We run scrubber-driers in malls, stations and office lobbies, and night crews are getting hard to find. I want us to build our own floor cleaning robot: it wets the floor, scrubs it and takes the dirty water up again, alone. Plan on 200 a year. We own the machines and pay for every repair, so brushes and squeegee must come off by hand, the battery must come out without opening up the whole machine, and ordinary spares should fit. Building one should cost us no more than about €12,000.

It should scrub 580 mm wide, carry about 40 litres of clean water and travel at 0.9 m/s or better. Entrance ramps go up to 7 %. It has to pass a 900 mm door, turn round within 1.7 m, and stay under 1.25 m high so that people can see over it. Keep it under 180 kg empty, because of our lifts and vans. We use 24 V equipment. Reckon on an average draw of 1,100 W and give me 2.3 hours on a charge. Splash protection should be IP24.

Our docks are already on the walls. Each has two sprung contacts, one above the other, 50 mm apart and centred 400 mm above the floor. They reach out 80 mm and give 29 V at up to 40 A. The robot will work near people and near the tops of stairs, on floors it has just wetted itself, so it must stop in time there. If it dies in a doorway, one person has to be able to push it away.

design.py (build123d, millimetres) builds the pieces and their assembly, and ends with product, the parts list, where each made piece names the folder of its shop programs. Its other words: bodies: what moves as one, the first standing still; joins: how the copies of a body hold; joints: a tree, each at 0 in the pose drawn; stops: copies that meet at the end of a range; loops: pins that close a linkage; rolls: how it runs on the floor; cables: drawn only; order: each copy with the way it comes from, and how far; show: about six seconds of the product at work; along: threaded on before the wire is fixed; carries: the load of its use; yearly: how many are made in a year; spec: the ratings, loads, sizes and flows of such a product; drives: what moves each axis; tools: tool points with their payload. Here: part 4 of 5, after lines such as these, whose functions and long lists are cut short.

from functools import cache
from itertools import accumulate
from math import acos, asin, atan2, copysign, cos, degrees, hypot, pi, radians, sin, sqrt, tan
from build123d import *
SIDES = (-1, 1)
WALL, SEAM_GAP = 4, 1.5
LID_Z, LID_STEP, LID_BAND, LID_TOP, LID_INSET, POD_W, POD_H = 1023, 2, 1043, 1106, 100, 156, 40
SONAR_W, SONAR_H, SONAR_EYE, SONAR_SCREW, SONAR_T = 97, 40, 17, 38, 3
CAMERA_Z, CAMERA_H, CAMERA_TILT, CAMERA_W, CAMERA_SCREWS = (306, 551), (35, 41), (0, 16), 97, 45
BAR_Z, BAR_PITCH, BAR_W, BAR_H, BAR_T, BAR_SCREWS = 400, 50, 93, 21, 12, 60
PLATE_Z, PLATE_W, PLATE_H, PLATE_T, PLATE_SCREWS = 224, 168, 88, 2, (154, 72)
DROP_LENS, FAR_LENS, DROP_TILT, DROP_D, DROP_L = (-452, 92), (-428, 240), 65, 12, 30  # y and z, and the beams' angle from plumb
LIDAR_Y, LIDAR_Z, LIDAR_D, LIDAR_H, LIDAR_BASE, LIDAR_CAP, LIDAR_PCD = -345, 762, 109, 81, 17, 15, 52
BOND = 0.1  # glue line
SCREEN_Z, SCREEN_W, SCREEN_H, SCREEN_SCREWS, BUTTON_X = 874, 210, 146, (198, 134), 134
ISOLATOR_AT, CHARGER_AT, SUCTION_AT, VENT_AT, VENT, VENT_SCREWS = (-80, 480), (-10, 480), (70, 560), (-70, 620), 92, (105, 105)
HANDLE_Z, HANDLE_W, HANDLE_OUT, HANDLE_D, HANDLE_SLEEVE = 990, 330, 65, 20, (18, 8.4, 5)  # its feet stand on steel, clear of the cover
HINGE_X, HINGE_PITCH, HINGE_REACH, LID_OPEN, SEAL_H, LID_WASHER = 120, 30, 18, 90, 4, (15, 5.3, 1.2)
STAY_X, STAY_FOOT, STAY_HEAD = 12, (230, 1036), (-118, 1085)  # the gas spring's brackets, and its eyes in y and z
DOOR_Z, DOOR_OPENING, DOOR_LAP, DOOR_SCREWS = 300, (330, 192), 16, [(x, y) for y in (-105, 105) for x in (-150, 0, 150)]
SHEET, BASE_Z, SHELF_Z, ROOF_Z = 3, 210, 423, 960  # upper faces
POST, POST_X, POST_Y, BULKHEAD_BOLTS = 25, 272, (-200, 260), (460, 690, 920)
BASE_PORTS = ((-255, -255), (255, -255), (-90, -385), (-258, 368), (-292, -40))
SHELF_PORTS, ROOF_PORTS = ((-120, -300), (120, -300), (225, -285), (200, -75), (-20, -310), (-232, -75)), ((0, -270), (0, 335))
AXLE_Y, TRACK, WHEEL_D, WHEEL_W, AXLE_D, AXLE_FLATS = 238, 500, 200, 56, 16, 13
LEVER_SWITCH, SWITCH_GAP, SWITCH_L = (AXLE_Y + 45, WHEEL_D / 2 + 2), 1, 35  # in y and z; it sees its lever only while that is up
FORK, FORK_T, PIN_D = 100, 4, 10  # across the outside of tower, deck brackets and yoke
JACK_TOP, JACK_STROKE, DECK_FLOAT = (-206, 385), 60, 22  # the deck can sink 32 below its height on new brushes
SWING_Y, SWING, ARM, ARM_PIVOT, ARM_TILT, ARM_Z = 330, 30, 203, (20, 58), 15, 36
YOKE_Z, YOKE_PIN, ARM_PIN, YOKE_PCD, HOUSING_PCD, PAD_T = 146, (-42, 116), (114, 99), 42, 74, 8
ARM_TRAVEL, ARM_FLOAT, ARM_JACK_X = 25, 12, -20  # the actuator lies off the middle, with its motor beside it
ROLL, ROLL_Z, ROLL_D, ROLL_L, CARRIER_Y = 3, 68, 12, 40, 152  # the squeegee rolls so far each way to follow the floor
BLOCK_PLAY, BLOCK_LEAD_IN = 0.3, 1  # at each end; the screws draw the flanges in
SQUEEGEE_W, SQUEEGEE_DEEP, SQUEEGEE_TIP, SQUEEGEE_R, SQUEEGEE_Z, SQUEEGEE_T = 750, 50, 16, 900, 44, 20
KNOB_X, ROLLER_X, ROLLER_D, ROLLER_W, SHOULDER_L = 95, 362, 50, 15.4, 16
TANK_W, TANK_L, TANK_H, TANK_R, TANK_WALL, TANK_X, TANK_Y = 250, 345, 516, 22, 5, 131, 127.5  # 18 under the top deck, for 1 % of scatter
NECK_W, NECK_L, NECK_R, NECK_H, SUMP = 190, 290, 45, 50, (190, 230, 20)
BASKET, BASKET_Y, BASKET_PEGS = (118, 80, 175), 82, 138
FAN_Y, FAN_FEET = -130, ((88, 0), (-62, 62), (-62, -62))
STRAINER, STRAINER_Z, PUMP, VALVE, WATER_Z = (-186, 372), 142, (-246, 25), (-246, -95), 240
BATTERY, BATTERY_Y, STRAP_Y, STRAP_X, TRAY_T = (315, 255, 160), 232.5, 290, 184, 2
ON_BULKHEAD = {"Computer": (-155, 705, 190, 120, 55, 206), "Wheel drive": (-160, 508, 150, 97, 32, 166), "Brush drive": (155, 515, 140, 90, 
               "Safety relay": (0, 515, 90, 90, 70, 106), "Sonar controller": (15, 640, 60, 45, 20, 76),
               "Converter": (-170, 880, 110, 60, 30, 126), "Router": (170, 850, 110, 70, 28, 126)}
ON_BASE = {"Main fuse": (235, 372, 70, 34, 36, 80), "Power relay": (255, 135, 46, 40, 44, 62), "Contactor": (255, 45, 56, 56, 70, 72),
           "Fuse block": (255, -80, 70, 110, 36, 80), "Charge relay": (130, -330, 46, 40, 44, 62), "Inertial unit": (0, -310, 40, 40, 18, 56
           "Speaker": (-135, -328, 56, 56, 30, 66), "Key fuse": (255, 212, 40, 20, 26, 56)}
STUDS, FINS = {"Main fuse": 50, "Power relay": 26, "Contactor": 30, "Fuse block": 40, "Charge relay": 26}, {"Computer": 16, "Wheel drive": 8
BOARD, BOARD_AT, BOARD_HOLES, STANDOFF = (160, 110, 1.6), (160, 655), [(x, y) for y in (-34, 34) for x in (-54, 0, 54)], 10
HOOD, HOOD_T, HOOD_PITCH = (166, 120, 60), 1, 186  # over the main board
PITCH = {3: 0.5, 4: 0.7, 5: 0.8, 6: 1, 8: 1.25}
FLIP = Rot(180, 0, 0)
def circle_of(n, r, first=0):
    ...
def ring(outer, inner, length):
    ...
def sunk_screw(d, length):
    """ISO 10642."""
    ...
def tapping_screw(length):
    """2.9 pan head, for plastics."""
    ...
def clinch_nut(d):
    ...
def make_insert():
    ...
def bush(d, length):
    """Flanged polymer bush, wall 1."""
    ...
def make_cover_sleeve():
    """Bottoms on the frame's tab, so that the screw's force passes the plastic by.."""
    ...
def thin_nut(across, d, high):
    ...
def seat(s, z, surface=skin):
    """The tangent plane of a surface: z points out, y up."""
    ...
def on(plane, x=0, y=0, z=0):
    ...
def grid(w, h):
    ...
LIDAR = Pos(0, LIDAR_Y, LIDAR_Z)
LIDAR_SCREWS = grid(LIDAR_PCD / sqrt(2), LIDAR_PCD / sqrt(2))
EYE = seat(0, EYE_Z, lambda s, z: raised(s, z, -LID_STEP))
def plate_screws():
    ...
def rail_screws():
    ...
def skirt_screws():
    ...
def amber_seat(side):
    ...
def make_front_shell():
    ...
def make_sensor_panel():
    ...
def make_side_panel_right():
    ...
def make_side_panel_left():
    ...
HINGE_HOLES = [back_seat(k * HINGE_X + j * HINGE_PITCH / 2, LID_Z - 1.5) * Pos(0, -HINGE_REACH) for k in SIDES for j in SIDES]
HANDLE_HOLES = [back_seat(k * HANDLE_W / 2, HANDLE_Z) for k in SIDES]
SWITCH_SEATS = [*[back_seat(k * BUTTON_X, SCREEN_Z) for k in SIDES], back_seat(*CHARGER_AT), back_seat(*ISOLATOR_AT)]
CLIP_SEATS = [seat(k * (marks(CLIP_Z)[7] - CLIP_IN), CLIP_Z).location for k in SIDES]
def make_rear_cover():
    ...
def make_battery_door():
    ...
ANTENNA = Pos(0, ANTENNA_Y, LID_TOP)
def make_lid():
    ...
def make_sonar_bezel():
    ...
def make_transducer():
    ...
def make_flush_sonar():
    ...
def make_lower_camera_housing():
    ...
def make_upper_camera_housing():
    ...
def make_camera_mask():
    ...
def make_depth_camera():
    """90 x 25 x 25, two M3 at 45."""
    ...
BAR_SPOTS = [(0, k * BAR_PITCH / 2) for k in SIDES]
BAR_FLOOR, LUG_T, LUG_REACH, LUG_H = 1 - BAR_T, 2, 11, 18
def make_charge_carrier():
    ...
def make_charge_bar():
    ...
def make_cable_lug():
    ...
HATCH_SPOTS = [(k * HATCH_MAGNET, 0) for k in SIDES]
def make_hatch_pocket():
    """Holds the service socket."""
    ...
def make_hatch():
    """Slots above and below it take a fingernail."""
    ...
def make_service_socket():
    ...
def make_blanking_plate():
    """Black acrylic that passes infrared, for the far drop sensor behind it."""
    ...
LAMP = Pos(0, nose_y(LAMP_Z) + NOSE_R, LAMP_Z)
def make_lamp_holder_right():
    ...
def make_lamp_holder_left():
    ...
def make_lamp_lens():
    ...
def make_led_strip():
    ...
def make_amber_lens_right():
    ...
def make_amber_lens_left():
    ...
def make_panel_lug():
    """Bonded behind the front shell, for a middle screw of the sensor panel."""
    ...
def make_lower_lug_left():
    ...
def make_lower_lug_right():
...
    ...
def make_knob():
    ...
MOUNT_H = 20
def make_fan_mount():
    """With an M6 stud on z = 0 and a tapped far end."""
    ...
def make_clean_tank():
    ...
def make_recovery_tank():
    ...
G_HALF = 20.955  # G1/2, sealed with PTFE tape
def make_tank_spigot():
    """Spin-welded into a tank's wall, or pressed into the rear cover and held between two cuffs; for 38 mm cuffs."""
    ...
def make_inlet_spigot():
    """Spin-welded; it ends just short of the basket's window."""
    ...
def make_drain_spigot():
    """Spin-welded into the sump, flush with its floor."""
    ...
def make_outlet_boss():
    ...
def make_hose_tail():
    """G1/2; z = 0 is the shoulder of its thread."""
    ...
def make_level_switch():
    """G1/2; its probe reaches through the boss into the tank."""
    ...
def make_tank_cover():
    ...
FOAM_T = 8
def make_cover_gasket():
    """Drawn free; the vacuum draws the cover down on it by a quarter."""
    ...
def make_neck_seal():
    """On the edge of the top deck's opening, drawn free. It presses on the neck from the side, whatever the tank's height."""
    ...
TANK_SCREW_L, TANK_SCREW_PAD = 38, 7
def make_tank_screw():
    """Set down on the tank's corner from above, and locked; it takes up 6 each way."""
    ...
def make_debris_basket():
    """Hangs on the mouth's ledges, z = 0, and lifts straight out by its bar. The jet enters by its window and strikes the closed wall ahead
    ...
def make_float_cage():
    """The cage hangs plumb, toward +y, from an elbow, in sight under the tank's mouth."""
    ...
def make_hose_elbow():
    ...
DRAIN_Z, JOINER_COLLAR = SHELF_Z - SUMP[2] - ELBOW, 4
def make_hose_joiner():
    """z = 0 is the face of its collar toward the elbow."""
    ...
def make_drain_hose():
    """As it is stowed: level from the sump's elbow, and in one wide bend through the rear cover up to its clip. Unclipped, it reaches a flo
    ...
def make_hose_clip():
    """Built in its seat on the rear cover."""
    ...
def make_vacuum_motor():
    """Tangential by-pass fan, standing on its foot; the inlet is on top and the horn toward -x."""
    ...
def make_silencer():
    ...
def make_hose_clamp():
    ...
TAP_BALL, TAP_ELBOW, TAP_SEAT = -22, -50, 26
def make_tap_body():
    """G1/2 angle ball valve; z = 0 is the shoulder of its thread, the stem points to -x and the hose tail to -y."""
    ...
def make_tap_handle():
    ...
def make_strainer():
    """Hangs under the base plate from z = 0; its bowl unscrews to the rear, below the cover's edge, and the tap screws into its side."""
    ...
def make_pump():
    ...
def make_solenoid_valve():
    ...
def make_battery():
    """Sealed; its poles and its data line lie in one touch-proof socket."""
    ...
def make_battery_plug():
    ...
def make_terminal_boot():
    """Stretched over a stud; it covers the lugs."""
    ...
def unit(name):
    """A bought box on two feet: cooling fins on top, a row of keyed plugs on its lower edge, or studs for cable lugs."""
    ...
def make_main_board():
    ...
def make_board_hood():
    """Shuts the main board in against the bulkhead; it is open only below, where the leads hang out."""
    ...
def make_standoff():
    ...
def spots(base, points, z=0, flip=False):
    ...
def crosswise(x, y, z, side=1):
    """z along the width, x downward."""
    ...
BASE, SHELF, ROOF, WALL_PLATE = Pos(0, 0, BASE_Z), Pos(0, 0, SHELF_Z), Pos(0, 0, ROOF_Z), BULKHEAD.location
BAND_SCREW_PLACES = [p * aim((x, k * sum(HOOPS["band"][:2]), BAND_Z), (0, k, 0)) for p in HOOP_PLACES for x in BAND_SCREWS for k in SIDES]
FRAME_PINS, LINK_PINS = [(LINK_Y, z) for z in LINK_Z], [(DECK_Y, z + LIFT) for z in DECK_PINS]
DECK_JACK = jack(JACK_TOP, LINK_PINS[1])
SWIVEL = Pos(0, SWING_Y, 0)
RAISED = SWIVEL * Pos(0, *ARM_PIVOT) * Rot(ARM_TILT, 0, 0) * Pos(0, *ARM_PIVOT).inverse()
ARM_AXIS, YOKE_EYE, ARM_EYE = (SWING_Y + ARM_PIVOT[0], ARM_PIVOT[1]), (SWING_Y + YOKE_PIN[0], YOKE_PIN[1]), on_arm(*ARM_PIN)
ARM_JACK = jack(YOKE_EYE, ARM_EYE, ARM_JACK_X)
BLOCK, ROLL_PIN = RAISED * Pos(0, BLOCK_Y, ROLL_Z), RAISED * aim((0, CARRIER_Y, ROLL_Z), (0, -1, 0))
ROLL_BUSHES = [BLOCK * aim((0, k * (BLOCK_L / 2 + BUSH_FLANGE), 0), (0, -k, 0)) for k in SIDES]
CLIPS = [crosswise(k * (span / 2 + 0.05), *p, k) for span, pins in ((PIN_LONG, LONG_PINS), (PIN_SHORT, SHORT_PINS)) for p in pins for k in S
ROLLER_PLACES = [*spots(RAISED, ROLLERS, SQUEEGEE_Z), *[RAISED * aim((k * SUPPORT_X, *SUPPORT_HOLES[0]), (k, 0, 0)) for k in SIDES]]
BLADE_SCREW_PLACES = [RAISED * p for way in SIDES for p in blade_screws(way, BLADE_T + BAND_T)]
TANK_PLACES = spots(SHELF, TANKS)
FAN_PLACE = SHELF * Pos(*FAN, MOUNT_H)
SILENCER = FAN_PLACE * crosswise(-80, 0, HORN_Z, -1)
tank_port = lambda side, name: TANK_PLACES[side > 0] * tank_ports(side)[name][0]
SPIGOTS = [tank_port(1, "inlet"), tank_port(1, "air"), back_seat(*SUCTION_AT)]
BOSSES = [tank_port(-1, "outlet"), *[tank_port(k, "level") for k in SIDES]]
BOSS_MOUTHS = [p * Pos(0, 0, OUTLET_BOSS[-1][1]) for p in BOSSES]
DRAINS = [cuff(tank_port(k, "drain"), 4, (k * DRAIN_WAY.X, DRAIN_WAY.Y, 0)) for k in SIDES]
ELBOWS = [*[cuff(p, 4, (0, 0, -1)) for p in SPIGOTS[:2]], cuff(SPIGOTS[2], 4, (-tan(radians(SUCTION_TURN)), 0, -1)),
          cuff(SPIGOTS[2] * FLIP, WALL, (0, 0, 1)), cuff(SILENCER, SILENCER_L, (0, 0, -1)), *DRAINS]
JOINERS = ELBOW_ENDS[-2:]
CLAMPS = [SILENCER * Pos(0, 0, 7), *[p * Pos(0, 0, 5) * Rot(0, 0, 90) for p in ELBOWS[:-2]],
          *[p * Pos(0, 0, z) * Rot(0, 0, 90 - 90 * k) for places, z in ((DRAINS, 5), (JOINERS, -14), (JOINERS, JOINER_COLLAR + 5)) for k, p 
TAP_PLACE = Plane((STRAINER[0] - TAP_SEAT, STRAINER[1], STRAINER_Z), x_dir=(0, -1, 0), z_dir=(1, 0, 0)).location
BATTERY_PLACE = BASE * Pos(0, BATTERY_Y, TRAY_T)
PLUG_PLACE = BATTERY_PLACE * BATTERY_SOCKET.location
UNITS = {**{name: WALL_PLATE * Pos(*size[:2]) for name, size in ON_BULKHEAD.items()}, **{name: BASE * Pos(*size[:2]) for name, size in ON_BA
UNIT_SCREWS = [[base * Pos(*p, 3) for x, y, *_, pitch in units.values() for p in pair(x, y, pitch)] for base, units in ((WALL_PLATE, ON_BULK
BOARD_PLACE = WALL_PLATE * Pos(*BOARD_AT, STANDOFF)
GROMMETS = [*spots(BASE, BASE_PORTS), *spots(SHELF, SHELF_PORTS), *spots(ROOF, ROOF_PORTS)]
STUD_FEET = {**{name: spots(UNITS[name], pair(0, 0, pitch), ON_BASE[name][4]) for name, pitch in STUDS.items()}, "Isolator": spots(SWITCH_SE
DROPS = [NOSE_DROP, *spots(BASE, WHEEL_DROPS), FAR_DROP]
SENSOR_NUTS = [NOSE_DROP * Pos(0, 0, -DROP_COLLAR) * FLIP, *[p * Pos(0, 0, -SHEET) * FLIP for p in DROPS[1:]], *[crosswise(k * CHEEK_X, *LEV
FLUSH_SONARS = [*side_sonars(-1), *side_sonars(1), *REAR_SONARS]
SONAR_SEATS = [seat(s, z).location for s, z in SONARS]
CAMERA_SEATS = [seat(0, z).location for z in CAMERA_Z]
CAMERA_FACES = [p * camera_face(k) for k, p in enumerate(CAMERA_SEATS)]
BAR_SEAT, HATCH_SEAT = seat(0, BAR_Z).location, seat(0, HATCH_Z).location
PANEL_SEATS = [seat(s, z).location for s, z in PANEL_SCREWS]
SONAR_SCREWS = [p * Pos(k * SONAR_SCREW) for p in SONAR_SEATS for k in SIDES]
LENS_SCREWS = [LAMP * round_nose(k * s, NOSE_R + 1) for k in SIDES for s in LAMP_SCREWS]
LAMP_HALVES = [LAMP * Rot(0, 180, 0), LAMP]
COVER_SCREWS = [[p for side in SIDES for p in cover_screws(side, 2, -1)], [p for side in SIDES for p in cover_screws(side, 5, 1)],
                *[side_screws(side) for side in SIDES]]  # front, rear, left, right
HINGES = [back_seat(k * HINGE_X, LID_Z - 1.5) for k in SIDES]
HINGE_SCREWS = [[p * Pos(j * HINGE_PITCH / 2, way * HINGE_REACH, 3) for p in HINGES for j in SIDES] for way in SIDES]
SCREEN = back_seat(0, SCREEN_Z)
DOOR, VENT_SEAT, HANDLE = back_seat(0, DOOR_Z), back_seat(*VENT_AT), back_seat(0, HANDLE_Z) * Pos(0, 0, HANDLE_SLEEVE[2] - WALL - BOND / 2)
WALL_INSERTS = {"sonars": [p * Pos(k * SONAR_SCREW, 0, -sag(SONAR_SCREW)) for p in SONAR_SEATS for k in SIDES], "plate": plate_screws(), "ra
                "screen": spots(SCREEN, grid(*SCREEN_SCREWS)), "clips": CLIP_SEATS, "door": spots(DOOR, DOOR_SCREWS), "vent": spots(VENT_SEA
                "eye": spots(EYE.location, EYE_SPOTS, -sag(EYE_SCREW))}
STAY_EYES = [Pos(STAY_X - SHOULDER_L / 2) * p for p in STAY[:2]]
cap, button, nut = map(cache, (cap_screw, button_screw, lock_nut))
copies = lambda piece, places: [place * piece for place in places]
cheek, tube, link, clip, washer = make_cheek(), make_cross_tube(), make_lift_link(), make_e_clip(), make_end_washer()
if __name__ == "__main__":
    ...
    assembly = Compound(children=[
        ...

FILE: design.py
        *copies(clip, CLIPS),  # Pin clip
        *copies(make_short_spacer(), [crosswise(k * (EYE_T / 2 + 0.25), *p, k) for p in (JACK_TOP, LINK_PINS[1]) for k in SIDES]),  # Short spacer
        crosswise(ARM_JACK_X - EYE_T / 2 - 0.25, *YOKE_EYE, -1) * make_yoke_spacer(),  # Yoke spacer-1
        crosswise(ARM_JACK_X + EYE_T / 2 + 0.25, *YOKE_EYE) * make_motor_spacer(),  # Motor spacer-1
        crosswise(ARM_JACK_X - EYE_T / 2 - 0.25, *ARM_EYE, -1) * make_arm_spacer(),  # Arm spacer-1
        crosswise(ARM_JACK_X + EYE_T / 2 + 0.25, *ARM_EYE) * make_long_spacer(),  # Long spacer-1
        DECK_JACK[0] * jack_case(JACK_STROKE, 90),  # Deck actuator-1
        DECK_JACK[1] * jack_rod(JACK_STROKE + DECK_FLOAT + 72, DECK_FLOAT),  # Deck actuator rod-1
        SWIVEL * Pos(0, 0, HOUSING_Z[1]) * make_bearing_housing(),  # Bearing housing-1
        *copies(cap(6, 16), spots(SWIVEL, circle_of(4, HOUSING_PCD / 2, 45), HOUSING_Z[1] - 8, True)),  # Housing screw
        *copies(ring(BEARING[1], 23.3, BEARING[2]), [SWIVEL * Pos(0, 0, z) for z in BEARING_Z]),  # Bearing outer ring
        *copies(ring(22.8, BEARING[0], BEARING[2]), [SWIVEL * Pos(0, 0, z) for z in BEARING_Z]),  # Bearing inner ring
        SWIVEL * Pos(0, 0, BEARING_Z[0] + BEARING[2]) * make_outer_spacer(),  # Outer spacer-1
        SWIVEL * Pos(0, 0, BEARING_Z[0] + BEARING[2]) * make_inner_spacer(),  # Inner spacer-1
        SWIVEL * Pos(0, 0, YOKE_Z) * make_spindle(),  # Spindle-1
        SWIVEL * make_yoke(),  # Yoke-1
        *copies(button(5, 10), spots(SWIVEL, circle_of(4, YOKE_PCD / 2, 45), YOKE_Z - FORK_T, True)),  # Yoke screw
        ARM_JACK[0] * jack_case(ARM_TRAVEL, 0),  # Squeegee actuator-1
        ARM_JACK[1] * jack_rod(ARM_TRAVEL + ARM_FLOAT + 72, ARM_FLOAT),  # Squeegee actuator rod-1
        RAISED * make_squeegee_arm(),  # Squeegee arm-1
        BLOCK * make_roll_block(),  # Roll block-1
        *copies(ring(12, 6.4, 1.6), [BLOCK * p for p in block_screws(BLOCK_PLAY + FORK_T)]),  # Pitch washer
        *copies(cap(6, 16), [BLOCK * p for p in block_screws(BLOCK_PLAY + FORK_T + 1.6)]),  # Pitch screw
        *copies(bush(ROLL_D, 11), ROLL_BUSHES),  # Roll bush
        ROLL_PIN * shoulder_screw(ROLL_D, ROLL_L),  # Roll pin-1
        ROLL_PIN * Pos(0, 0, -FORK_T) * FLIP * nut(10),  # Roll nut-1
        RAISED * make_squeegee_carrier(),  # Squeegee carrier-1
        RAISED * make_squeegee_body(),  # Squeegee body-1
        RAISED * make_front_blade(),  # Front blade-1
        RAISED * make_rear_blade(),  # Rear blade-1
        RAISED * make_front_band(),  # Front band-1
        RAISED * make_rear_band(),  # Rear band-1
        *copies(button(4, 12), BLADE_SCREW_PLACES),  # Blade screw
        RAISED * Pos(0, ARM, SQUEEGEE_Z) * make_suction_spigot(),  # Suction spigot-1
        *copies(make_roller(), [p * Pos(0, 0, (SHOULDER_L - ROLLER_W) / 2) for p in ROLLER_PLACES]),  # Roller
        *copies(shoulder_screw(8, SHOULDER_L), [*ROLLER_PLACES, *[crosswise(STAY_X, *p, -1) for p in (STAY_FOOT, STAY_HEAD)]]),  # Shoulder screw
        *copies(nut(6), [*[p * Pos(0, 0, -FORK_T) * FLIP for p in ROLLER_PLACES[2:]], crosswise(STAY_X + FORK_T, *STAY_FOOT), crosswise(STAY_X + SHEET, *STAY_HEAD)]),  # Shoulder nut
        *copies(make_knob(), spots(RAISED, KNOBS, SQUEEGEE_Z + FORK_T)),  # Squeegee knob
        BATTERY_PLACE * make_battery(),  # Battery-1
        PLUG_PLACE * make_battery_plug(),  # Battery plug-1
        BASE * Pos(0, STRAP_Y) * make_battery_strap(),  # Battery strap-1
        BASE * Pos(0, BATTERY_BACK) * make_battery_stop(),  # Battery stop-1
        *copies(cap(6, 10), spots(BASE, STRAP_SCREWS, TRAY_T)),  # Strap screw
        Pos(*STRAINER, UNDER) * make_strainer(),  # Strainer-1
        *copies(button(4, 8), spots(BASE, STRAINER_SCREWS)),  # Strainer screw
        BASE * Pos(*PUMP) * make_pump(),  # Pump-1
        BASE * Pos(*VALVE) * make_solenoid_valve(),  # Solenoid valve-1
        UNITS["Main fuse"] * unit("Main fuse"),  # Main fuse-1
        UNITS["Power relay"] * unit("Power relay"),  # Power relay-1
        UNITS["Contactor"] * unit("Contactor"),  # Contactor-1
        UNITS["Fuse block"] * unit("Fuse block"),  # Fuse block-1
        UNITS["Charge relay"] * unit("Charge relay"),  # Charge relay-1
        UNITS["Inertial unit"] * unit("Inertial unit"),  # Inertial unit-1
        UNITS["Speaker"] * unit("Speaker"),  # Speaker-1
        UNITS["Key fuse"] * unit("Key fuse"),  # Key fuse-1
        *copies(make_terminal_boot(), [p for places in STUD_FEET.values() for p in places]),  # Terminal boot
        WALL_PLATE * make_bulkhead(),  # Bulkhead-1
        *copies(button(5, 35), spots(WALL_PLATE, BULKHEAD_SCREWS)),  # Bulkhead screw
        *copies(nut(5), spots(WALL_PLATE, BULKHEAD_SCREWS, -SHEET - POST, True)),  # Bulkhead nut
        UNITS["Computer"] * unit("Computer"),  # Computer-1
        UNITS["Wheel drive"] * unit("Wheel drive"),  # Wheel drive-1
        UNITS["Brush drive"] * unit("Brush drive"),  # Brush drive-1
        UNITS["Safety relay"] * unit("Safety relay"),  # Safety relay-1
        UNITS["Sonar controller"] * unit("Sonar controller"),  # Sonar controller-1
        UNITS["Converter"] * unit("Converter"),  # Converter-1
        UNITS["Router"] * unit("Router"),  # Router-1
        *copies(button(4, 6), [*UNIT_SCREWS[0], *UNIT_SCREWS[1], *spots(BASE, WATER_SCREWS, 3)]),  # Unit screw
        *copies(make_standoff(), spots(WALL_PLATE, BOARD_SPOTS)),  # Standoff
        BOARD_PLACE * make_main_board(),  # Main board-1
        *copies(button(3, 6), spots(WALL_PLATE, BOARD_SPOTS, STANDOFF + BOARD[2])),  # Board screw
        WALL_PLATE * Pos(*BOARD_AT) * make_board_hood(),  # Board hood-1
        *copies(button(4, 6), spots(WALL_PLATE, HOOD_SPOTS, HOOD_T)),  # Hood screw
        *copies(make_fan_mount(), spots(SHELF * Pos(*FAN), FAN_FEET)),  # Fan mount
        FAN_PLACE * make_vacuum_motor(),  # Vacuum motor-1
        *copies(cap(6, 12), spots(FAN_PLACE, FAN_FEET, 4)),  # Fan screw
        SILENCER * make_silencer(),  # Silencer-1
        *copies(make_hose_clamp(), CLAMPS),  # Hose clamp
        TANK_PLACES[0] * make_clean_tank(),  # Clean tank-1
        TANK_PLACES[1] * make_recovery_tank(),  # Recovery tank-1
        SPIGOTS[0] * make_inlet_spigot(),  # Inlet spigot-1
        *copies(make_tank_spigot(), SPIGOTS[1:]),  # Tank spigot
        *copies(make_drain_spigot(), [tank_port(k, "drain") for k in SIDES]),  # Drain spigot
        *copies(make_outlet_boss(), BOSSES),  # Outlet boss
        BOSS_MOUTHS[0] * make_hose_tail(),  # Hose tail-1
        *copies(make_level_switch(), BOSS_MOUTHS[1:]),  # Level switch
        TAP_PLACE * make_tap_body(),  # Tap body-1
        TAP_PLACE * make_tap_handle(),  # Tap handle-1
        TANK_PLACES[1] * Pos(0, BASKET_Y, TANK_H + NECK_H) * make_debris_basket(),  # Debris basket-1
        Plane(SPIGOTS[1].position + Vector(0, 9, 0), x_dir=(1, 0, 0), z_dir=(0, 1, 0)).location * make_float_cage(),  # Float cage-1
        *copies(make_hose_elbow(), ELBOWS),  # Hose elbow
        *copies(make_hose_joiner(), JOINERS),  # Hose joiner
        *copies(make_neck_seal(), spots(ROOF, TANKS)),  # Neck seal
        *copies(make_tank_screw(), spots(SHELF, TANK_SCREWS, TANK_H)),  # Tank screw
        *copies(thin_nut(10, 6, 5.2), spots(ROOF, TANK_SCREWS)),  # Tank nut
        *copies(make_cover_gasket(), spots(SHELF, TANKS, TANK_H + NECK_H)),  # Cover gasket
        *copies(make_tank_cover(), spots(SHELF, TANKS, TANK_H + NECK_H + FOAM_T)),  # Tank cover
        Pos() * make_front_shell(),  # Front shell-1
        Pos() * make_sensor_panel(),  # Sensor panel-1
        Pos() * make_side_panel_left(),  # Side panel left-1
        Pos() * make_side_panel_right(),  # Side panel right-1
        Pos() * make_rear_cover(),  # Rear cover-1
        *copies(make_cover_sleeve(), [p for places in COVER_SCREWS for p in places]),  # Cover sleeve
        *copies(button(4, 10), [p * Pos(0, 0, 1) for places in COVER_SCREWS for p in places]),  # Cover screw
        *copies(button(3, 8), skirt_screws()),  # Skirt screw
        *copies(make_panel_lug(), [PANEL_SEATS[0], PANEL_SEATS[1] * Rot(0, 0, 180)]),  # Panel lug
        PANEL_SEATS[2] * make_lower_lug_left(),  # Lower lug left-1
        PANEL_SEATS[3] * make_lower_lug_right(),  # Lower lug right-1
        PANEL_SEATS[4] * make_upper_lug_left(),  # Upper lug left-1
        PANEL_SEATS[5] * make_upper_lug_right(),  # Upper lug right-1
        *copies(make_insert(), [p * Pos(0, 0, -WALL - 0.3) for p in PANEL_SEATS]),  # Lug insert
        *copies(make_insert(), [p * Pos(0, 0, -0.3) for places in WALL_INSERTS.values() for p in places]),  # Wall insert
        *copies(button(3, 10), PANEL_SEATS),  # Panel screw
        *copies(make_sonar_bezel(), SONAR_SEATS),  # Sonar bezel
        *copies(make_transducer(), [p * Pos(k * SONAR_EYE, 0, -10) for p in SONAR_SEATS for k in SIDES]),  # Transducer
        *copies(button(3, 6), SONAR_SCREWS),  # Bezel screw
        *copies(make_flush_sonar(), FLUSH_SONARS),  # Flush sonar
        CAMERA_SEATS[0] * make_lower_camera_housing(),  # Lower camera housing-1
        CAMERA_SEATS[1] * make_upper_camera_housing(),  # Upper camera housing-1
        *copies(make_depth_camera(), [p * Pos(0, 0, -31) for p in CAMERA_FACES]),  # Depth camera
        *copies(button(3, 6), [q for p in CAMERA_FACES for q in spots(p, pair(0, 0, CAMERA_SCREWS), -34, True)]),  # Camera screw
        *copies(make_camera_mask(), [p * Pos(0, 0, -2) for p in CAMERA_FACES]),  # Camera mask
        BAR_SEAT * make_charge_carrier(),  # Charge carrier-1
        *copies(make_charge_bar(), spots(BAR_SEAT, BAR_SPOTS, BAR_FLOOR)),  # Charge bar
        *copies(button(4, 10), spots(BAR_SEAT, grid(BAR_SCREWS, BAR_PITCH), BAR_FLOOR - 5, True)),  # Bar screw
        *copies(make_cable_lug(), spots(BAR_SEAT, BAR_SPOTS, BAR_FLOOR, True)),  # Cable lug
        *copies(button(5, 8), spots(BAR_SEAT, BAR_SPOTS, BAR_FLOOR - LUG_T, True)),  # Terminal screw
        HATCH_SEAT * make_hatch_pocket(),  # Hatch pocket-1
        HATCH_SEAT * make_hatch(),  # Hatch-1
        *copies(ring(10, 0, 3), [*spots(HATCH_SEAT, HATCH_SPOTS, -13), *spots(HATCH_SEAT, HATCH_SPOTS, -10)]),  # Hatch magnet
        HATCH_SEAT * Pos(0, -16, -21) * make_service_socket(),  # Service socket-1
        seat(0, PLATE_Z).location * make_blanking_plate(),  # Blanking plate-1
        *copies(button(3, 6), [p * Pos(0, 0, PLATE_T + BOND / 2) for p in plate_screws()]),  # Plate screw
        LAMP * make_lamp_holder_left(),  # Lamp holder left-1
        LAMP * make_lamp_holder_right(),  # Lamp holder right-1
        *copies(make_led_strip(), LAMP_HALVES),  # LED strip
        *copies(make_lamp_lens(), LAMP_HALVES),  # Lamp lens
        *copies(tapping_screw(13), LENS_SCREWS),  # Lens screw
        Pos() * make_amber_lens_left(),  # Amber lens left-1
        Pos() * make_amber_lens_right(),  # Amber lens right-1
        *copies(ring(15.7, 0, 12), [on(amber_seat(k), 0, 0, -13) for k in SIDES]),  # Indicator lamp
        BUMPER * make_bumper_rail(),  # Bumper rail-1
        *copies(ring(7, 3.2, RAIL_OFF), [p * Pos(0, 0, BOND / 4) for p in rail_screws()]),  # Rail spacer
        *copies(button(3, 8), [p * Pos(0, 0, RAIL_OFF + RAIL_T + BOND / 2) for p in rail_screws()]),  # Rail screw
        BUMPER * make_safety_edge(),  # Safety edge-1
        DROP.location * make_drop_sensor_holder(),  # Drop sensor holder-1
        *copies(make_drop_sensor(), DROPS),  # Drop sensor
        *copies(thin_nut(18, DROP_D, 6), SENSOR_NUTS),  # Sensor nut
        LIDAR * make_lidar_base(),  # Lidar base-1
        LIDAR * Pos(0, 0, LIDAR_BASE) * make_lidar_window(),  # Lidar window-1
        LIDAR * Pos(0, 0, LIDAR_H - LIDAR_CAP) * make_lidar_cap(),  # Lidar cap-1
        LIDAR * make_lidar_bracket(),  # Lidar bracket-1
        *copies(sunk_screw(4, 10), spots(LIDAR, LIDAR_SCREWS, SINK_PLAY - FORK_T, True)),  # Lidar screw
        *copies(button(5, 16), spots(WALL_PLATE, LIDAR_TIES, FORK_T)),  # Tongue screw
        *copies(nut(5), spots(WALL_PLATE, LIDAR_TIES, -SHEET, True)),  # Tongue nut
        Pos() * make_lidar_niche(),  # Lidar niche-1
        Pos() * make_niche_seal(),  # Niche seal-1
        *copies(button(4, 8), spots(LIDAR, NICHE_SPOTS, 4)),  # Niche screw
        DOOR * Pos(0, 0, BOND) * make_battery_door(),  # Battery door-1
        *copies(button(3, 6), spots(DOOR, DOOR_SCREWS, BOND + PLATE_T)),  # Door screw
        SCREEN * make_screen(),  # Screen-1
        SCREEN * Pos(0, 0, 4) * make_screen_overlay(),  # Screen overlay-1
        *copies(button(3, 10), spots(SCREEN, grid(*SCREEN_SCREWS), 5)),  # Screen screw
        SWITCH_SEATS[0] * make_stop_button(),  # Stop button-1
        SWITCH_SEATS[1] * make_key_switch(),  # Key switch-1
        SWITCH_SEATS[2] * make_charge_socket(),  # Charge socket-1
        SWITCH_SEATS[3] * make_isolator(),  # Isolator-1
        *copies(thin_nut(27, 22, 5), [*[p * Pos(0, 0, -WALL) * FLIP for p in SWITCH_SEATS[:3]], SWITCH_SEATS[3]]),  # Switch nut
        VENT_SEAT * make_filter_fan(),  # Filter fan-1
        *copies(button(3, 8), spots(VENT_SEAT, grid(*VENT_SCREWS), 4)),  # Vent screw
        HANDLE * make_push_handle(),  # Push handle-1
        *copies(ring(*HANDLE_SLEEVE), [p * Pos(0, 0, -WALL - BOND / 2) for p in HANDLE_HOLES]),  # Handle sleeve
        *copies(button(8, 20), [p * Pos(0, 0, -WALL - BOND / 2 - SHEET) * FLIP for p in HANDLE_HOLES]),  # Handle screw
        *copies(make_hose_clip(), CLIP_SEATS),  # Hose clip
        *copies(button(3, 8), [p * Pos(0, 0, 4) for p in CLIP_SEATS]),  # Clip screw
        *copies(make_drain_hose(), [p * Pos(0, 0, JOINER_COLLAR) for p in JOINERS]),  # Drain hose
        Pos() * make_lid(),  # Lid-1
        Pos(0, 0, LID_Z) * make_lid_seal(),  # Lid seal-1
        *copies(hinge_leaf(-1), HINGES),  # Hinge fixed leaf
        *copies(hinge_leaf(1), HINGES),  # Hinge lid leaf
        *copies(button(5, 12), HINGE_SCREWS[0]),  # Hinge screw
        *copies(clinch_nut(5), [p * Pos(0, 0, -WALL - BOND / 2 - SHEET) * FLIP for p in HINGE_HOLES]),  # Hinge nut
        *copies(button(5, 20), HINGE_SCREWS[1]),  # Lid screw
        *copies(ring(*LID_WASHER), [p * Pos(0, 0, -3 - LID_STEP - WALL) * FLIP for p in HINGE_SCREWS[1]]),  # Lid washer
        *copies(nut(5), [p * Pos(0, 0, -3 - LID_STEP - WALL - LID_WASHER[2]) * FLIP for p in HINGE_SCREWS[1]]),  # Lid nut
        ACROSS.offset(STAY_X).location * Pos(*STAY_FOOT) * make_stay_post(),  # Stay post-1

        Pos(STAY_X, *STAY_HEAD) * make_stay_bracket(),  # Stay bracket-1
        STAY_EYES[0] * make_gas_spring_rod(),  # Gas spring rod-1
        STAY_EYES[1] * FLIP * make_gas_spring(),  # Gas spring-1
        EYE.location * make_eye_bezel(),  # Eye bezel-1
        on(EYE, 0, 0, 1.5) * make_eye_plate(),  # Eye plate-1
        *copies(button(3, 8), spots(EYE.location, EYE_SPOTS, 2.5)),  # Eye screw
        on(EYE, 0, 0, -10) * make_lid_camera(),  # Lid camera-1
        ANTENNA * Pos(0, 0, 1.5 * BOND) * make_antenna(),  # Antenna-1
    ])


# ================================================================ Product
BLUE, SLATE, BLACK, FRAME_PAINT = "#8fd3f8 paint", "#454e68 paint", "#14161f plastic", "dark grey paint"
STEEL, STAINLESS, ALUMINIUM, SHEET_ALUMINIUM = "mild steel S235", "stainless steel 304", "aluminium 6061-T6", "aluminium 5052-H32"
MADE = [
    (STEEL, FRAME_PAINT, "Base plate, Cheek, Cross tube, Castor bracket, Lift tower, Pivot pad, Swing stop, Bumper plate, Sensor tab, Battery tray"),
    (STEEL, FRAME_PAINT, "Front post, Rear post, Gusset, Side rail, Tank rail, Shelf, Top deck, Stay post, Tray rim, Tray stub"),
    (STEEL, "zinc steel", "Bulkhead, Battery strap, Battery stop, Lidar bracket"),
    (STAINLESS, "stainless steel", "Deck plate, Deck rim, Skirt band, Deck bracket, Lift link, Yoke, Squeegee arm, Squeegee carrier, Front band, Rear band, Stay bracket"),
    ("stainless steel 420", "stainless steel", "Long pin, Short pin"), ("stainless steel 303", "stainless steel", "Brush driver, Spindle, End washer, Inner spacer, Outer spacer"),
    (ALUMINIUM, "aluminium", "Brush hub, Bearing housing, Suction spigot, Squeegee body, Roll block"),
    (SHEET_ALUMINIUM, "aluminium", "Bumper rail, Eye plate, Board hood"), (SHEET_ALUMINIUM, BLUE, "Battery door"),
    ("brass C360", "brass", "Charge bar"), ("acetal (POM)", "white plastic", "Short spacer, Long spacer, Yoke spacer, Motor spacer, Arm spacer"), ("acetal (POM)", "grey plastic", "Roller"),
    ("rubber NR", "#b8432f rubber", "Front blade, Rear blade"), ("rubber EPDM", "black rubber", "Splash skirt"), ("foam", "black foam", "Cover gasket"),
    ("HDPE", "#e6ebee plastic", "Clean tank, Inlet spigot, Tank spigot, Drain spigot, Outlet boss"), ("HDPE", "#7c848c plastic", "Recovery tank"),
    ("acrylic", "clear", "Tank cover"), ("acrylic", "#10142a plastic", "Camera mask"), ("acrylic", "#151a2c plastic", "Blanking plate"), ("acrylic", "#b3201c plastic", "Lamp lens"),
    ("ABS", BLUE, "Front shell, Sensor panel, Side panel left, Side panel right, Rear cover"), ("ABS", SLATE, "Lid"),
    ("PA12", BLACK, "Sonar bezel, Lower camera housing, Upper camera housing, Charge carrier, Hatch pocket, Lamp holder left, Lamp holder right, Eye bezel, Hose clip"),
    ("PA12", BLACK, "Panel lug, Lower lug left, Lower lug right, Upper lug left, Upper lug right"),
    ("PA12", BLUE, "Hatch, Lidar niche"), ("PA12", "yellow plastic", "Debris basket"), ("PA12", "#4f8fe0 paint", "Drop sensor holder"), ("resin", "#c8642d plastic", "Amber lens left, Amber lens right"),
    ("FR4", "green plastic", "Main board")]
# Stainless. Screws in tapped metal get thread locker, but near ABS a nylon patch, since the liquid crazes it; the M3 screws that bear on ABS are tightened to 0.15 N m
FASTENERS = {
    "ISO4762 M8x20": "Castor screw, Bracket screw", "ISO4762 M6x16": "Housing screw, Pitch screw", "ISO4762 M6x12": "Motor screw, Fan screw", "ISO4762 M6x10": "Strap screw",
    "ISO7380 M8x20": "Handle screw", "ISO7380 M8x16": "Top deck screw, End screw", "ISO7380 M5x35": "Bulkhead screw", "ISO7380 M5x12": "Hinge screw", "ISO7380 M5x16": "Tongue screw",
    "ISO7380 M5x10": "Yoke screw", "ISO7380 M5x8": "Terminal screw", "ISO7380 M5x20": "Lid screw", "ISO7380 M4x12": "Blade screw", "ISO7380 M4x10": "Bar screw, Cover screw",
    "ISO7380 M4x8": "Band screw, Niche screw, Strainer screw", "ISO7380 M4x6": "Unit screw, Hood screw", "ISO7380 M3x10": "Panel screw, Screen screw", "ISO7380 M3x8": "Skirt screw, Clip screw, Eye screw, Rail screw, Vent screw",
    "ISO7380 M3x6": "Board screw, Camera screw, Bezel screw, Plate screw, Door screw", "TAPPING 2.9x13": "Lens screw", "DIN6799 8": "Pin clip",
    "ISO7089 M6": "Pitch washer", "ISO4035 M12x1": "Sensor nut", "ISO7040 M10": "Roll nut", "ISO4032 M6": "Tank nut", "ISO10642 M4x10": "Lidar screw", "ISO2338 8x14": "Drive pin",
    "ISO10511 M16x1.5": "Axle nut", "ISO7040 M8": "Castor nut, Bracket nut", "ISO7040 M6": "Shoulder nut", "ISO7040 M5": "Bulkhead nut, Lid nut, Tongue nut"}
STANDARD = {"CLINCH M6": "Clinch nut", "CLINCH M5": "Hinge nut", "INSERT M3x4": "Lug insert, Wall insert", "MAGNET 12x5": "Hub magnet", "MAGNET 10x3": "Hatch magnet",
            "BEARING 6003": "Bearing outer ring, Bearing inner ring"}


def thread(d, z0, z1, male=False, at=(0, 0), pitch=None):
    return {"male": male, "d": d, "pitch": pitch or PITCH[d], "from": [*at, z0], "to": [*at, z1]}


def bought(name, finish, material, grams, *threads, **words):
    return {"bought": name, "finish": finish, "material": material, "grams": grams, **({"threads": list(threads)} if threads else {}), **words}


CASTOR_UNIT = "stainless swivel castor 100 mm, 100 kg, double ball race"
HUB_UNIT = "hub servo motor 24 V 300 W, 200 mm tyre, with encoder and 25 N m spring brake with release lever"
BRUSH_UNIT = "brush motor 24 V 300 W with gearbox 16:1, 180 rpm"
DECK_UNIT = "linear actuator 24 V 890 N, 60 mm, self-locking to 2500 N, with slotted eye, end switches and potentiometer"
ARM_UNIT = "linear actuator 24 V 890 N, 25 mm, self-locking to 2500 N, with slotted eye, end switches and potentiometer"
DISC_UNIT, LIDAR_UNIT, TAP_UNIT = "disc brush 300 mm, polypropylene, steel insert", "16-line lidar 12 W, Ethernet with power", "angle ball valve G1/2 with hose tail"
HINGE_UNIT, SCREEN_UNIT = "stainless hinge 50 x 57", "resistive touch screen 8 inch 12 V 6 W, IP65"
GIMBAL_UNIT = "spherical plain bearing GE 20, 20 x 35 x 16, stainless, PTFE-lined"
STAY_UNIT = "gas spring lid stay 6/15, 50 N, stroke 200, 540 long, damped"
BOUGHT = {
    "Tube insert": bought("barbed tube insert 25 x 2, M8", "zinc steel", "steel", 40, thread(8, 0, -18)),
    "Grommet": bought("grommet 32 x 26", "black rubber", "rubber EPDM", 5), "Slot grommet": bought("oval grommet 160 x 32", "black rubber", "rubber EPDM", 18),
    "Lead grommet": bought("oval grommet 44 x 32", "black rubber", "rubber EPDM", 7), "Exhaust grommet": bought("grommet 44 x 38", "black rubber", "rubber EPDM", 7),
    "Castor plate": bought(CASTOR_UNIT, "stainless steel", "stainless steel", 380), "Castor fork": bought(CASTOR_UNIT, "stainless steel", "stainless steel", 360),
    "Castor hub": bought(CASTOR_UNIT, "#b9bcc8 plastic", "PP", 130), "Castor tyre": bought(CASTOR_UNIT, "#8a908f rubber", "TPU", 120),
    "Hub stator": bought(HUB_UNIT, "steel", "steel", 3000, thread(AXLE_D, -AXLE_SEAT - AXLE_L, -AXLE_SEAT - 2, True, pitch=1.5)),
    "Hub rotor": bought(HUB_UNIT, "aluminium", "aluminium", 2400), "Tyre": bought(HUB_UNIT, "#55595c rubber", "TPU", 800),
    "Brake lever": bought(HUB_UNIT, "red paint", "steel", 90),
    "Lever switch": bought("inductive safety switch 24 V, M12, flush, 2 mm, IP69", "stainless steel", "stainless steel", 25, thread(DROP_D, -1, -SWITCH_L, True, pitch=1)),
    "Nozzle": bought("hose nipple M10 x 1, 6 mm", "brass", "brass", 14, thread(10, 0, -8, True, pitch=1)),
    "Brush motor": bought(BRUSH_UNIT, "black paint", "steel", 5700, *[thread(6, 0, 13, at=p) for p in MOTOR_SCREWS]),
    "Brush shaft": bought(BRUSH_UNIT, "steel", "steel", 240, thread(8, SHAFT_SEAT + 1, SHAFT_SEAT + 17)),
    "Key": bought("parallel key DIN 6885 B 6 x 6 x 14", "steel", "steel", 4), "Drive bush": bought("polymer bush 10 x 12 x 8", "dark grey plastic", "acetal (POM)", 0.4),
    "Gimbal inner ring": bought(GIMBAL_UNIT, "stainless steel", "stainless steel", 33), "Gimbal outer ring": bought(GIMBAL_UNIT, "stainless steel", "stainless steel", 31),
    "Brush block": bought(DISC_UNIT, "#e0701c plastic", "PP", 950), "Brush ring": bought(DISC_UNIT, "zinc steel", "steel", 47), "Bristles": bought(DISC_UNIT, "#2f6fd6 plastic", "PP", 250),
    "Bush": bought("flanged polymer bush 10 x 12 x 5", "dark grey plastic", "acetal (POM)", 1),
    "Roll bush": bought("flanged polymer bush 12 x 14 x 12", "dark grey plastic", "acetal (POM)", 1),
    "Roll pin": bought("shoulder screw ISO 7379 12 x 40, M10", "stainless steel", "stainless steel", 60, thread(10, 0, -16, True, pitch=1.5)),
    "Deck actuator": bought(DECK_UNIT, "aluminium", "aluminium", 870), "Deck actuator rod": bought(DECK_UNIT, "stainless steel", "stainless steel", 190),
    "Squeegee actuator": bought(ARM_UNIT, "aluminium", "aluminium", 800), "Squeegee actuator rod": bought(ARM_UNIT, "stainless steel", "stainless steel", 140),
    "Gas spring": bought(STAY_UNIT, "black paint", "steel", 150), "Gas spring rod": bought(STAY_UNIT, "chrome", "steel", 75),
    "Cover sleeve": bought("flanged compression limiter M4, 6 x 4, flange 12", "stainless steel", "stainless steel", 1.2),
    "Handle sleeve": bought("spacer M8, 18 x 5", "stainless steel", "stainless steel", 8), "Lid washer": bought("large washer ISO 7093 M5", "stainless steel", "stainless steel", 1.5),
    "Tank screw": bought("pressure screw M6 x 38 with rubber pad 16, thread sealed", "stainless steel", "stainless steel", 11, thread(6, TANK_SCREW_PAD, TANK_SCREW_L, True)),
    "Neck seal": bought("EPDM sponge edge seal for 3 mm sheet, cut to length", "black foam", "foam", 40),
    "Niche seal": bought("soft foam seal 14 x 8, self-adhesive", "black foam", "foam", 4),
    "Cable lug": bought("angled ring lug M5, 10 mm2", "steel", "copper", 6),
    "Hose clamp": bought("worm-drive hose clamp 32 to 50", "stainless steel", "stainless steel", 20),
    "Fan mount": bought("rubber mount 20 x 20, M6 stud and socket", "black rubber", "rubber NR", 18, thread(6, 0, -10, True), thread(6, MOUNT_H, MOUNT_H - 9)),
    "Shoulder screw": bought("shoulder screw ISO 7379 8 x 16, M6", "stainless steel", "stainless steel", 13, thread(6, 0, -11, True)),
    "Squeegee knob": bought("star knob DIN 6336 40, M8 x 20", "yellow plastic", "PA6", 35, thread(8, 0, -20, True)),
    "Battery": bought("LiFePO4 battery 25.6 V 100 Ah, IP65, with BMS on CAN, protection, thermistor and socket", "#23303f plastic", "ABS", 24000),
    "Battery plug": bought("battery plug 120 A with two data pins", "red plastic", "PC", 110), "Terminal boot": bought("terminal boot M8", "black rubber", "rubber EPDM", 3),
    "Charge socket": bought("charging socket 22 mm, 30 A, IP67, with cap and fuse", BLACK, "PA6", 45, thread(22, 0, -16, True, pitch=1)),
    "Filter fan": bought("filter fan 24 V 3 W, 92 mm, IP54, with louvre", "#30343a plastic", "ABS", 210),
    "Push handle": bought("tubular bow handle 20 x 330, M8", "black paint", "aluminium", 190, *[thread(8, 0, 16, at=p) for p in pair(0, 0, HANDLE_W)]),
    "Hose tail": bought("hose tail G1/2, 10 mm", "white plastic", "PP", 8, thread(G_HALF, 0, -10, True, pitch=1.814)),
    "Level switch": bought("capacitive level switch 5 V, G1/2", BLACK, "PP", 30, thread(G_HALF, 0, -10, True, pitch=1.814)),
    "Flush sonar": bought("flush ultrasonic sensor 5 V, 20 mm, sealed, serial bus", BLACK, "ABS", 12), "Rail spacer": bought("spacer M3, 7 x 2", "aluminium", "aluminium", 0.2),
    "Strainer": bought("water strainer G1/2 with screw bowl, stainless mesh", "#c9d3d8 plastic", "PP", 130, *[thread(4, 0, -7, at=p) for p in STRAINER_FEET],
                       {"male": False, "d": G_HALF, "pitch": 1.814, "from": [-TAP_SEAT, 0, STRAINER_Z - UNDER], "to": [10.5 - TAP_SEAT, 0, STRAINER_Z - UNDER]}),
    "Pump": bought("diaphragm pump 24 V 15 W, 1.5 l/min", BLACK, "PP", 620),
    "Solenoid valve": bought("solenoid valve 24 V 6 W, two outlets", "brass", "brass", 280),
    "Main fuse": bought("fuse holder with 100 A fuse", BLACK, "PA6", 120), "Key fuse": bought("sealed fuse holder with 3 A blade fuse", BLACK, "PA6", 25),
    "Isolator": bought("battery isolator 48 V 200 A, IP65, 22 mm neck", "red plastic", "PA6", 200, thread(22, -WALL, 12, True, pitch=1)),
    "Power relay": bought("sealed relay 24 V 80 A with 30 s off-delay", BLACK, "PA6", 110),
    "Contactor": bought("contactor 24 V 150 A", "#d8d8d0 plastic", "PA6", 450), "Fuse block": bought("fuse block with negative bus, 100 A, 8 ways", BLACK, "PA6", 380),
    "Charge relay": bought("ideal-diode charge relay 30 V 80 A, potted", BLACK, "PA6", 110), "Inertial unit": bought("inertial sensor 5 V, CAN", "orange paint", "aluminium", 50),
    "Speaker": bought("speaker 8 ohm 5 W", BLACK, "ABS", 130), "Computer": bought("fanless computer 12 V 45 W, IP65", "#30343a paint", "aluminium", 1900),
    "Wheel drive": bought("two-channel servo drive 24 V, 2 x 30 A peak, CANopen, IP54, with brake outputs and direction inhibits", "black paint", "aluminium", 520),
    "Brush drive": bought("three-channel motor controller 24 V, 3 x 35 A peak, CAN, IP65", "aluminium", "aluminium", 640),
    "Safety relay": bought("configurable two-channel safety relay 24 V, IP54, with safety edge input", "yellow plastic", "PA6", 380),
    "Sonar controller": bought("ultrasonic controller 5 V, serial, potted", BLACK, "ABS", 60), "Converter": bought("DC converter 24 V to 12 V 120 W, potted", "aluminium", "aluminium", 380),
    "Router": bought("4G and Wi-Fi router with PoE switch 12 V 6 W, IP54", "#2a4f8a paint", "steel", 300),
    "Standoff": bought("hexagon standoff M3 x 10, male-female", "brass", "brass", 2, thread(3, 0, -5, True), thread(3, STANDOFF, STANDOFF - 6.5)),
    "Vacuum motor": bought("by-pass vacuum motor 24 V 500 W, 18 kPa", "#9aa0a6 paint", "steel", 2600),
    "Silencer": bought("exhaust silencer 40 mm, foam-lined", BLACK, "PP", 240),
    "Tap body": bought(TAP_UNIT, "brass", "brass", 130, thread(G_HALF, 0, 10, True, pitch=1.814)), "Tap handle": bought(TAP_UNIT, "red plastic", "brass", 35),
    "Hose joiner": bought("hose joiner 38 mm", BLACK, "PP", 22), "Float cage": bought("float shut-off with mesh cage, 38 mm", "white plastic", "PP", 70),
    "Hose elbow": bought("moulded rubber elbow cuff 38 mm", "black rubber", "rubber EPDM", 50), "Drain hose": bought("wire-reinforced drain hose 38 mm x 800 with cap, bend radius 100", "#4a4e54 rubber", "rubber EPDM", 520),
    "Transducer": bought("ultrasonic transducer 40 kHz, 16 mm, sealed", "#23252c plastic", "aluminium", 6),
    "Depth camera": bought("depth camera 90 x 25 x 25, USB 5 V 3 W", "#1b2140 paint", "aluminium", 72, *[thread(3, 0, 4, at=p) for p in pair(0, 0, CAMERA_SCREWS)]),
    "Service socket": bought("panel socket RJ45, 24 mm", BLACK, "PA6", 18), "LED strip": bought("LED strip 24 V 3 W", "white plastic", "FR4", 6),
    "Indicator lamp": bought("LED lamp 24 V 1 W amber, 16 mm", "orange plastic", "PC", 5),
    "Safety edge": bought("safety edge 28 x 22 with T-slot foot and end caps, 8k2", "#1c1c28 rubber", "rubber EPDM", 320),
    "Drop sensor": bought("time-of-flight drop sensor 24 V, M12, 10 ms, IP67", BLACK, "brass", 25, thread(DROP_D, 0, -DROP_L, True, pitch=1)),
    "Lidar base": bought(LIDAR_UNIT, "aluminium", "aluminium", 420, *[thread(4, 0, 8, at=p) for p in LIDAR_SCREWS]),
    "Lidar window": bought(LIDAR_UNIT, "#14308f plastic", "PC", 330), "Lidar cap": bought(LIDAR_UNIT, "aluminium", "aluminium", 120),
    "Screen": bought(SCREEN_UNIT, "black paint", "aluminium", 700), "Screen overlay": bought(SCREEN_UNIT, "#101c30 plastic", "PC", 20),
    "Stop button": bought("emergency stop button 22 mm, two channels", "red plastic", "PA6", 60, thread(22, 0, -16, True, pitch=1)),
    "Key switch": bought("key switch 22 mm, two poles", "chrome", "zinc", 70, thread(22, 0, -16, True, pitch=1)),
    "Switch nut": bought("panel nut M22 x 1", BLACK, "PA6", 3, thread(22, 0, 5, pitch=1)),
    "Lid seal": bought("soft foam seal 5 x 4, self-adhesive", "black foam", "foam", 6),
    "Hinge fixed leaf": bought(HINGE_UNIT, "stainless steel", "stainless steel", 55), "Hinge lid leaf": bought(HINGE_UNIT, "stainless steel", "stainless steel", 55),
    "Lid camera": bought("camera module 5 V 1 W, USB", BLACK, "ABS", 15),
    "Antenna": bought("4G and Wi-Fi puck antenna 44 x 14, self-adhesive, IP67", "white plastic", "ABS", 30)}


def of(name, *numbers):
    """Copies by their numbers."""
    return [f"{name}-{n}" for n in numbers]


def first(name, last, start=1):
    return of(name, *range(start, last + 1))


def ones(names):
    return [f"{name}-1" for name in names.split(", ")]


def out(place):
    return [round(v, 4) for v in Plane(place).z_dir]


def put(names, way=None, travel=60):
    names = [names] if isinstance(names, str) else names
    return {"put": names, **({"from": out(way) if isinstance(way, Location) else list(way), "travel": travel} if way else {})}


def thread_in(names, *moves):
    return {"put": names, "path": [list(move) for move in moves]}


def each(name, places, start=1, travel=40):
    """A step for each screw, along its own axis."""
    return [put(f"{name}-{start + k}", place, travel) for k, place in enumerate(places)]


def group(name, steps, way, travel):
    return [{"group": name, "steps": steps}, put("@" + name, way, travel)]


UP, DOWN, AHEAD, BEHIND, LEFT, RIGHT = (0, 0, 1), (0, 0, -1), (0, -1, 0), (0, 1, 0), (-1, 0, 0), (1, 0, 0)
WAYS = (LEFT, RIGHT)
back = lambda place: place * FLIP


def inserts(*groups):
    """The wall inserts of these groups."""
    owners = [name for name, places in WALL_INSERTS.items() for _ in places]
    return [f"Wall insert-{n}" for n, name in enumerate(owners, 1) if name in groups]


def insert_steps(*groups):
    return [put(insert, place, 15) for name in groups for insert, place in zip(inserts(name), WALL_INSERTS[name])]


def elbow_steps(n):
    return group(f"elbow {n}", [put(f"Hose elbow-{n}"), put(f"Hose clamp-{n + 1}", back(ELBOWS[n - 1]), 20)], ELBOWS[n - 1], 35)


def drain_steps(k):
    """The elbow with its joiner goes onto the sump's spigot from below."""
    steps = [put(f"Hose elbow-{6 + k}"), put(f"Hose clamp-{7 + k}", back(DRAINS[k]), 20), put(f"Hose clamp-{9 + k}", JOINERS[k], 20), put(f"Hose joiner-{1 + k}", JOINERS[k], 35)]
    return [{"group": f"drain {k + 1}", "steps": steps}, thread_in([f"@drain {k + 1}"], (0, 0, -30), (SIDES[k] * 20, 260, 0))]


def cover_steps(k):
    """The sleeves and screws of the k-th cover."""
    start = 1 + sum(map(len, COVER_SCREWS[:k]))
    return [*each("Cover sleeve", COVER_SCREWS[k], start, 10), *each("Cover screw", COVER_SCREWS[k], start, 20)]


def hub_steps(n):
    three = lambda name: first(name, 3 * n, 3 * n - 2)
    return [*group(f"driver {n}", [put(f"Brush driver-{n}"), put(three("Drive pin"), DOWN, 20)], DOWN, 80),
            *group(f"hub {n}", [put(f"Brush hub-{n}"), put(three("Hub magnet"), DOWN, 30), put(three("Drive bush"), UP, 15),
                                put([f"Gimbal outer ring-{n}", f"Gimbal inner ring-{n}"], UP, 30)], DOWN, 80)]


def pin_steps(pin, clip, way=UP):
    return [put(pin, RIGHT, 125), put(of("Pin clip", clip, clip + 1), way, 20)]


def sonar_steps(k):
    place = SONAR_SEATS[k]
    return [put(of("Wall insert", 2 * k + 1, 2 * k + 2), place, 15), *group(f"sonar {k + 1}", [put(f"Sonar bezel-{k + 1}"), put(of("Transducer", 2 * k + 1, 2 * k + 2), place, 25)], place, 30),
            put(of("Bezel screw", 2 * k + 1, 2 * k + 2), place, 20)]


def camera_steps(k, housing):
    face = CAMERA_FACES[k]
    return group(f"camera {k + 1}", [put(housing), put(f"Depth camera-{k + 1}", face, 45), put(of("Camera screw", 2 * k + 1, 2 * k + 2), back(face), 15),
                                     put(f"Camera mask-{k + 1}", face, 15)], BEHIND, 60)


def lamp_steps(k, holder):
    return group(f"lamp {k + 1}", [put(holder), put(f"LED strip-{k + 1}", AHEAD, 30), put(f"Lamp lens-{k + 1}", AHEAD, 30),
                                   *each("Lens screw", LENS_SCREWS[2 * k:2 * k + 2], 2 * k + 1, 20)], BEHIND, 60)


LUGS = ["Panel lug-1", "Panel lug-2", *ones("Lower lug left, Lower lug right, Upper lug left, Upper lug right")]
FRAME_GROMMETS, BASE_BOOTS = len(BASE_PORTS + SHELF_PORTS), 2 * len(STUDS)
WELDMENT = [
    put("Base plate-1"), put(first("Clinch nut", 4), DOWN, 20), put(first("Cheek", 2), DOWN), put(first("Cross tube", 2), DOWN, 150), put("Castor bracket-1", DOWN, 100), put("Lift tower-1", UP, 280),
    put("Pivot pad-1", DOWN, 150), put(first("Swing stop", 2), DOWN, 130), put("Bumper plate-1", AHEAD), put(ones("Sensor tab, Battery tray"), UP),
    put(first("Front post", 2) + first("Rear post", 2), UP), put(first("Gusset", 4), UP), put(first("Side rail", 2), UP, 600), put(first("Tank rail", 2), UP, 600),
    *group("shelf", [put("Shelf-1"), put(first("Clinch nut", 7, 5), DOWN, 20)], UP, 600),
    put(first("Tube insert", 4), UP, 30), put(first("Grommet", FRAME_GROMMETS) + first("Slot grommet", 3) + first("Lead grommet", 2) + first("Exhaust grommet", 2), UP, 20)]
RUNNING_GEAR = [
    put(ones("Castor plate, Castor fork, Castor hub, Castor tyre"), DOWN, 80), put(first("Castor screw", 4), DOWN, 130), put(first("Castor nut", 4), UP, 20),
    *[step for n in (1, 2) for step in group(f"wheel {n}", [put([f"{name}-{n}" for name in ("Hub stator", "Hub rotor", "Brake lever", "Tyre")]), put(f"Axle nut-{n}", WAYS[2 - n], 30)], DOWN, 150)],
    *[step for n in (1, 2) for step in (put(f"Lever switch-{n}", WAYS[2 - n], 20), put(f"Sensor nut-{6 + n}", WAYS[2 - n], 45))]]
SCRUB_DECK = [
    put(ones("Deck actuator, Deck actuator rod"), DOWN, 420),
    *group("deck", [
        put("Deck plate-1"), put("Deck rim-1", DOWN), put("Deck rim-2", DOWN), put("Splash skirt-1", DOWN, 90), put("Splash skirt-2", DOWN, 90),
        put("Skirt band-1", UP), put("Skirt band-2", UP), *each("Band screw", BAND_SCREW_PLACES, travel=20), put(first("Deck bracket", 2), UP),
        put(first("Bracket screw", 4), UP, 170), put(first("Bracket nut", 4), DOWN, 80), put(first("Nozzle", 2), UP, 30),
        *[put([f"Brush motor-{n}", f"Brush shaft-{n}"], UP, 60) for n in (1, 2)], put(first("Motor screw", 8), DOWN, 90), put(first("Key", 2), RIGHT, 15),
        *hub_steps(1), *hub_steps(2),
        put(first("End washer", 2), DOWN), put(first("End screw", 2), DOWN)], DOWN, 350),
    *[step for n in range(1, 5) for step in ({"group": f"link {n}", "steps": [put(f"Lift link-{n}"), put(of("Bush", 2 * n - 1, 2 * n), WAYS[n % 2], 15)]},
                                             thread_in([f"@link {n}"], (20 * (-1) ** n, 0, 0), (0, 0, 80)))],
    put(of("Short spacer", 1, 2), UP, 26), put(of("Short spacer", 3, 4), BEHIND, 50),
    *[step for n in range(1, 5) for step in (thread_in([f"Long pin-{n}"], (125, 0, 0), (0, 0, 100)), put(of("Pin clip", 2 * n - 1, 2 * n), UP, 20))],
    *pin_steps("Short pin-1", 13, BEHIND)]
SQUEEGEE_MOUNT = [
    *group("pivot", [put("Bearing housing-1"), put(["Bearing outer ring-1", "Bearing inner ring-1"], UP), put("Outer spacer-1", UP), put("Spindle-1", DOWN, 70),
                     put("Inner spacer-1", UP), put(["Bearing outer ring-2", "Bearing inner ring-2"], UP, 30), put("End washer-3", UP, 15), put("End screw-3", UP, 30)], DOWN, 150),
    put(first("Housing screw", 4), DOWN, 130), put("Yoke-1", DOWN, 100), put(first("Yoke screw", 4), DOWN, 110),
    put(ones("Squeegee actuator, Squeegee actuator rod"), DOWN, 100), put(ones("Yoke spacer, Motor spacer"), DOWN, 80), *pin_steps("Short pin-2", 15, DOWN),
    *group("arm", [
        put("Squeegee arm-1"), put("Bush-9", RIGHT, 15), put("Bush-10", LEFT, 15),
        *group("carrier", [put("Squeegee carrier-1"), *group("block", [put("Roll block-1"), *each("Roll bush", [back(p) for p in ROLL_BUSHES], travel=20)], RAISED, 40),
                           put("Roll pin-1", ROLL_PIN, 70), put("Roll nut-1", back(ROLL_PIN), 25),
                           *[step for n in (3, 4) for step in (put(f"Roller-{n}", WAYS[n - 3], 30), put(f"Shoulder screw-{n}", WAYS[n - 3], 40),
                                                               put(f"Shoulder nut-{n - 2}", WAYS[4 - n], 20))]], back(ROLL_PIN), 90),
        *[put(of(name, 2 * n - 1, 2 * n), WAYS[n - 1], 25) for n in (1, 2) for name in ("Pitch washer", "Pitch screw")]], DOWN, 120),
    put(ones("Arm spacer, Long spacer"), RAISED * Rot(-60, 0, 0), 80), *pin_steps("Long pin-5", 9, DOWN), *pin_steps("Long pin-6", 11)]
ELECTRICS = [
    put("Battery-1", BEHIND, 350), put("Battery strap-1", BEHIND, 200), put("Battery stop-1", BEHIND), put(first("Strap screw", 4), UP, 30), put("Battery plug-1", RIGHT, 30),
    *[step for k, name in enumerate([*ON_BASE, "Pump", "Solenoid valve"], len(ON_BULKHEAD))
      for step in (put(f"{name}-1", LEFT if name == "Pump" else UP, 80), put(of("Unit screw", 2 * k + 1, 2 * k + 2), UP, 130))],
    put(first("Terminal boot", BASE_BOOTS), UP, 20), put(first("Drop sensor", 5, 2), UP, 40), put(first("Sensor nut", 5, 2), DOWN, 35),
    put("Drop sensor-6", FAR_DROP, 40), put("Sensor nut-6", back(FAR_DROP), 35),
    {"group": "strainer", "steps": [put("Strainer-1"), put(ones("Tap body, Tap handle"), LEFT, 20)]}, thread_in(["@strainer"], (0, 0, -27), (0, 100, 0)), put(first("Strainer screw", 2), UP, 20),
    *group("bulkhead", [put("Bulkhead-1"), put([f"{name}-1" for name in ON_BULKHEAD], AHEAD), put(first("Unit screw", 14), AHEAD, 90),
                        put(first("Standoff", 6), AHEAD, 90), put("Main board-1", AHEAD, 90), put(first("Board screw", 6), AHEAD, 90),
                        put("Board hood-1", AHEAD, 90), put(first("Hood screw", 2), AHEAD, 90)], AHEAD, 250),
    put(first("Bulkhead screw", 6), AHEAD, 90), put(first("Bulkhead nut", 6), BEHIND, 20),
    put("Lidar bracket-1", AHEAD), put(first("Tongue screw", 4), AHEAD, 30), put(first("Tongue nut", 4), BEHIND, 20),
    *group("niche", [put("Lidar niche-1"), put("Niche seal-1", AHEAD, 30)], AHEAD, 150), put(first("Niche screw", 2), UP, 20),
    put(ones("Lidar base, Lidar window, Lidar cap"), AHEAD, 130), put(first("Lidar screw", 4), DOWN, 20)]
WATER = [
    put(first("Fan mount", 3), UP, 30), put("Vacuum motor-1", UP, 550), put(first("Fan screw", 3), UP, 220),
    *group("silencer", [put("Silencer-1"), put("Hose clamp-1", RIGHT, 30), *elbow_steps(5)], LEFT, 40),
    *group("clean tank", [put("Clean tank-1"), put(["Drain spigot-1", "Outlet boss-1"], DOWN, 30), put("Outlet boss-2", AHEAD, 30), put("Hose tail-1", DOWN, 30), put("Level switch-1", AHEAD)], UP, 700),
    *group("recovery tank", [put("Recovery tank-1"), put("Drain spigot-2", DOWN, 30), put("Inlet spigot-1", BEHIND), put(["Tank spigot-1", "Outlet boss-3"], AHEAD), put("Level switch-2", AHEAD),
                             thread_in(["Float cage-1"], (0, 50, 0), (0, 0, 220)), *elbow_steps(1), *elbow_steps(2)], UP, 600),
    *drain_steps(0), *drain_steps(1),
    *group("top deck", [put("Top deck-1"), put(first("Hinge nut", 4), back(HINGES[0]), 15), put("Stay post-1", UP, 30), put("Tray rim-1", UP, 30), put("Tray rim-2", UP, 30), put("Tray stub-1", DOWN, 20),
                        put(first("Clinch nut", 11, 8), DOWN, 20), put(first("Tank screw", 4), DOWN, 40), put(first("Neck seal", 2), UP, 20),
                        put(first("Grommet", len(GROMMETS), FRAME_GROMMETS + 1), UP, 20)], UP, 100),
    put(first("Top deck screw", 4), UP), put(first("Tank nut", 4), UP, 30), put("Debris basket-1", UP, 200),
    *[step for n in (1, 2) for step in group(f"cover {n}", [put(f"Tank cover-{n}"), put(f"Cover gasket-{n}", DOWN, 20)], UP, 60)]]
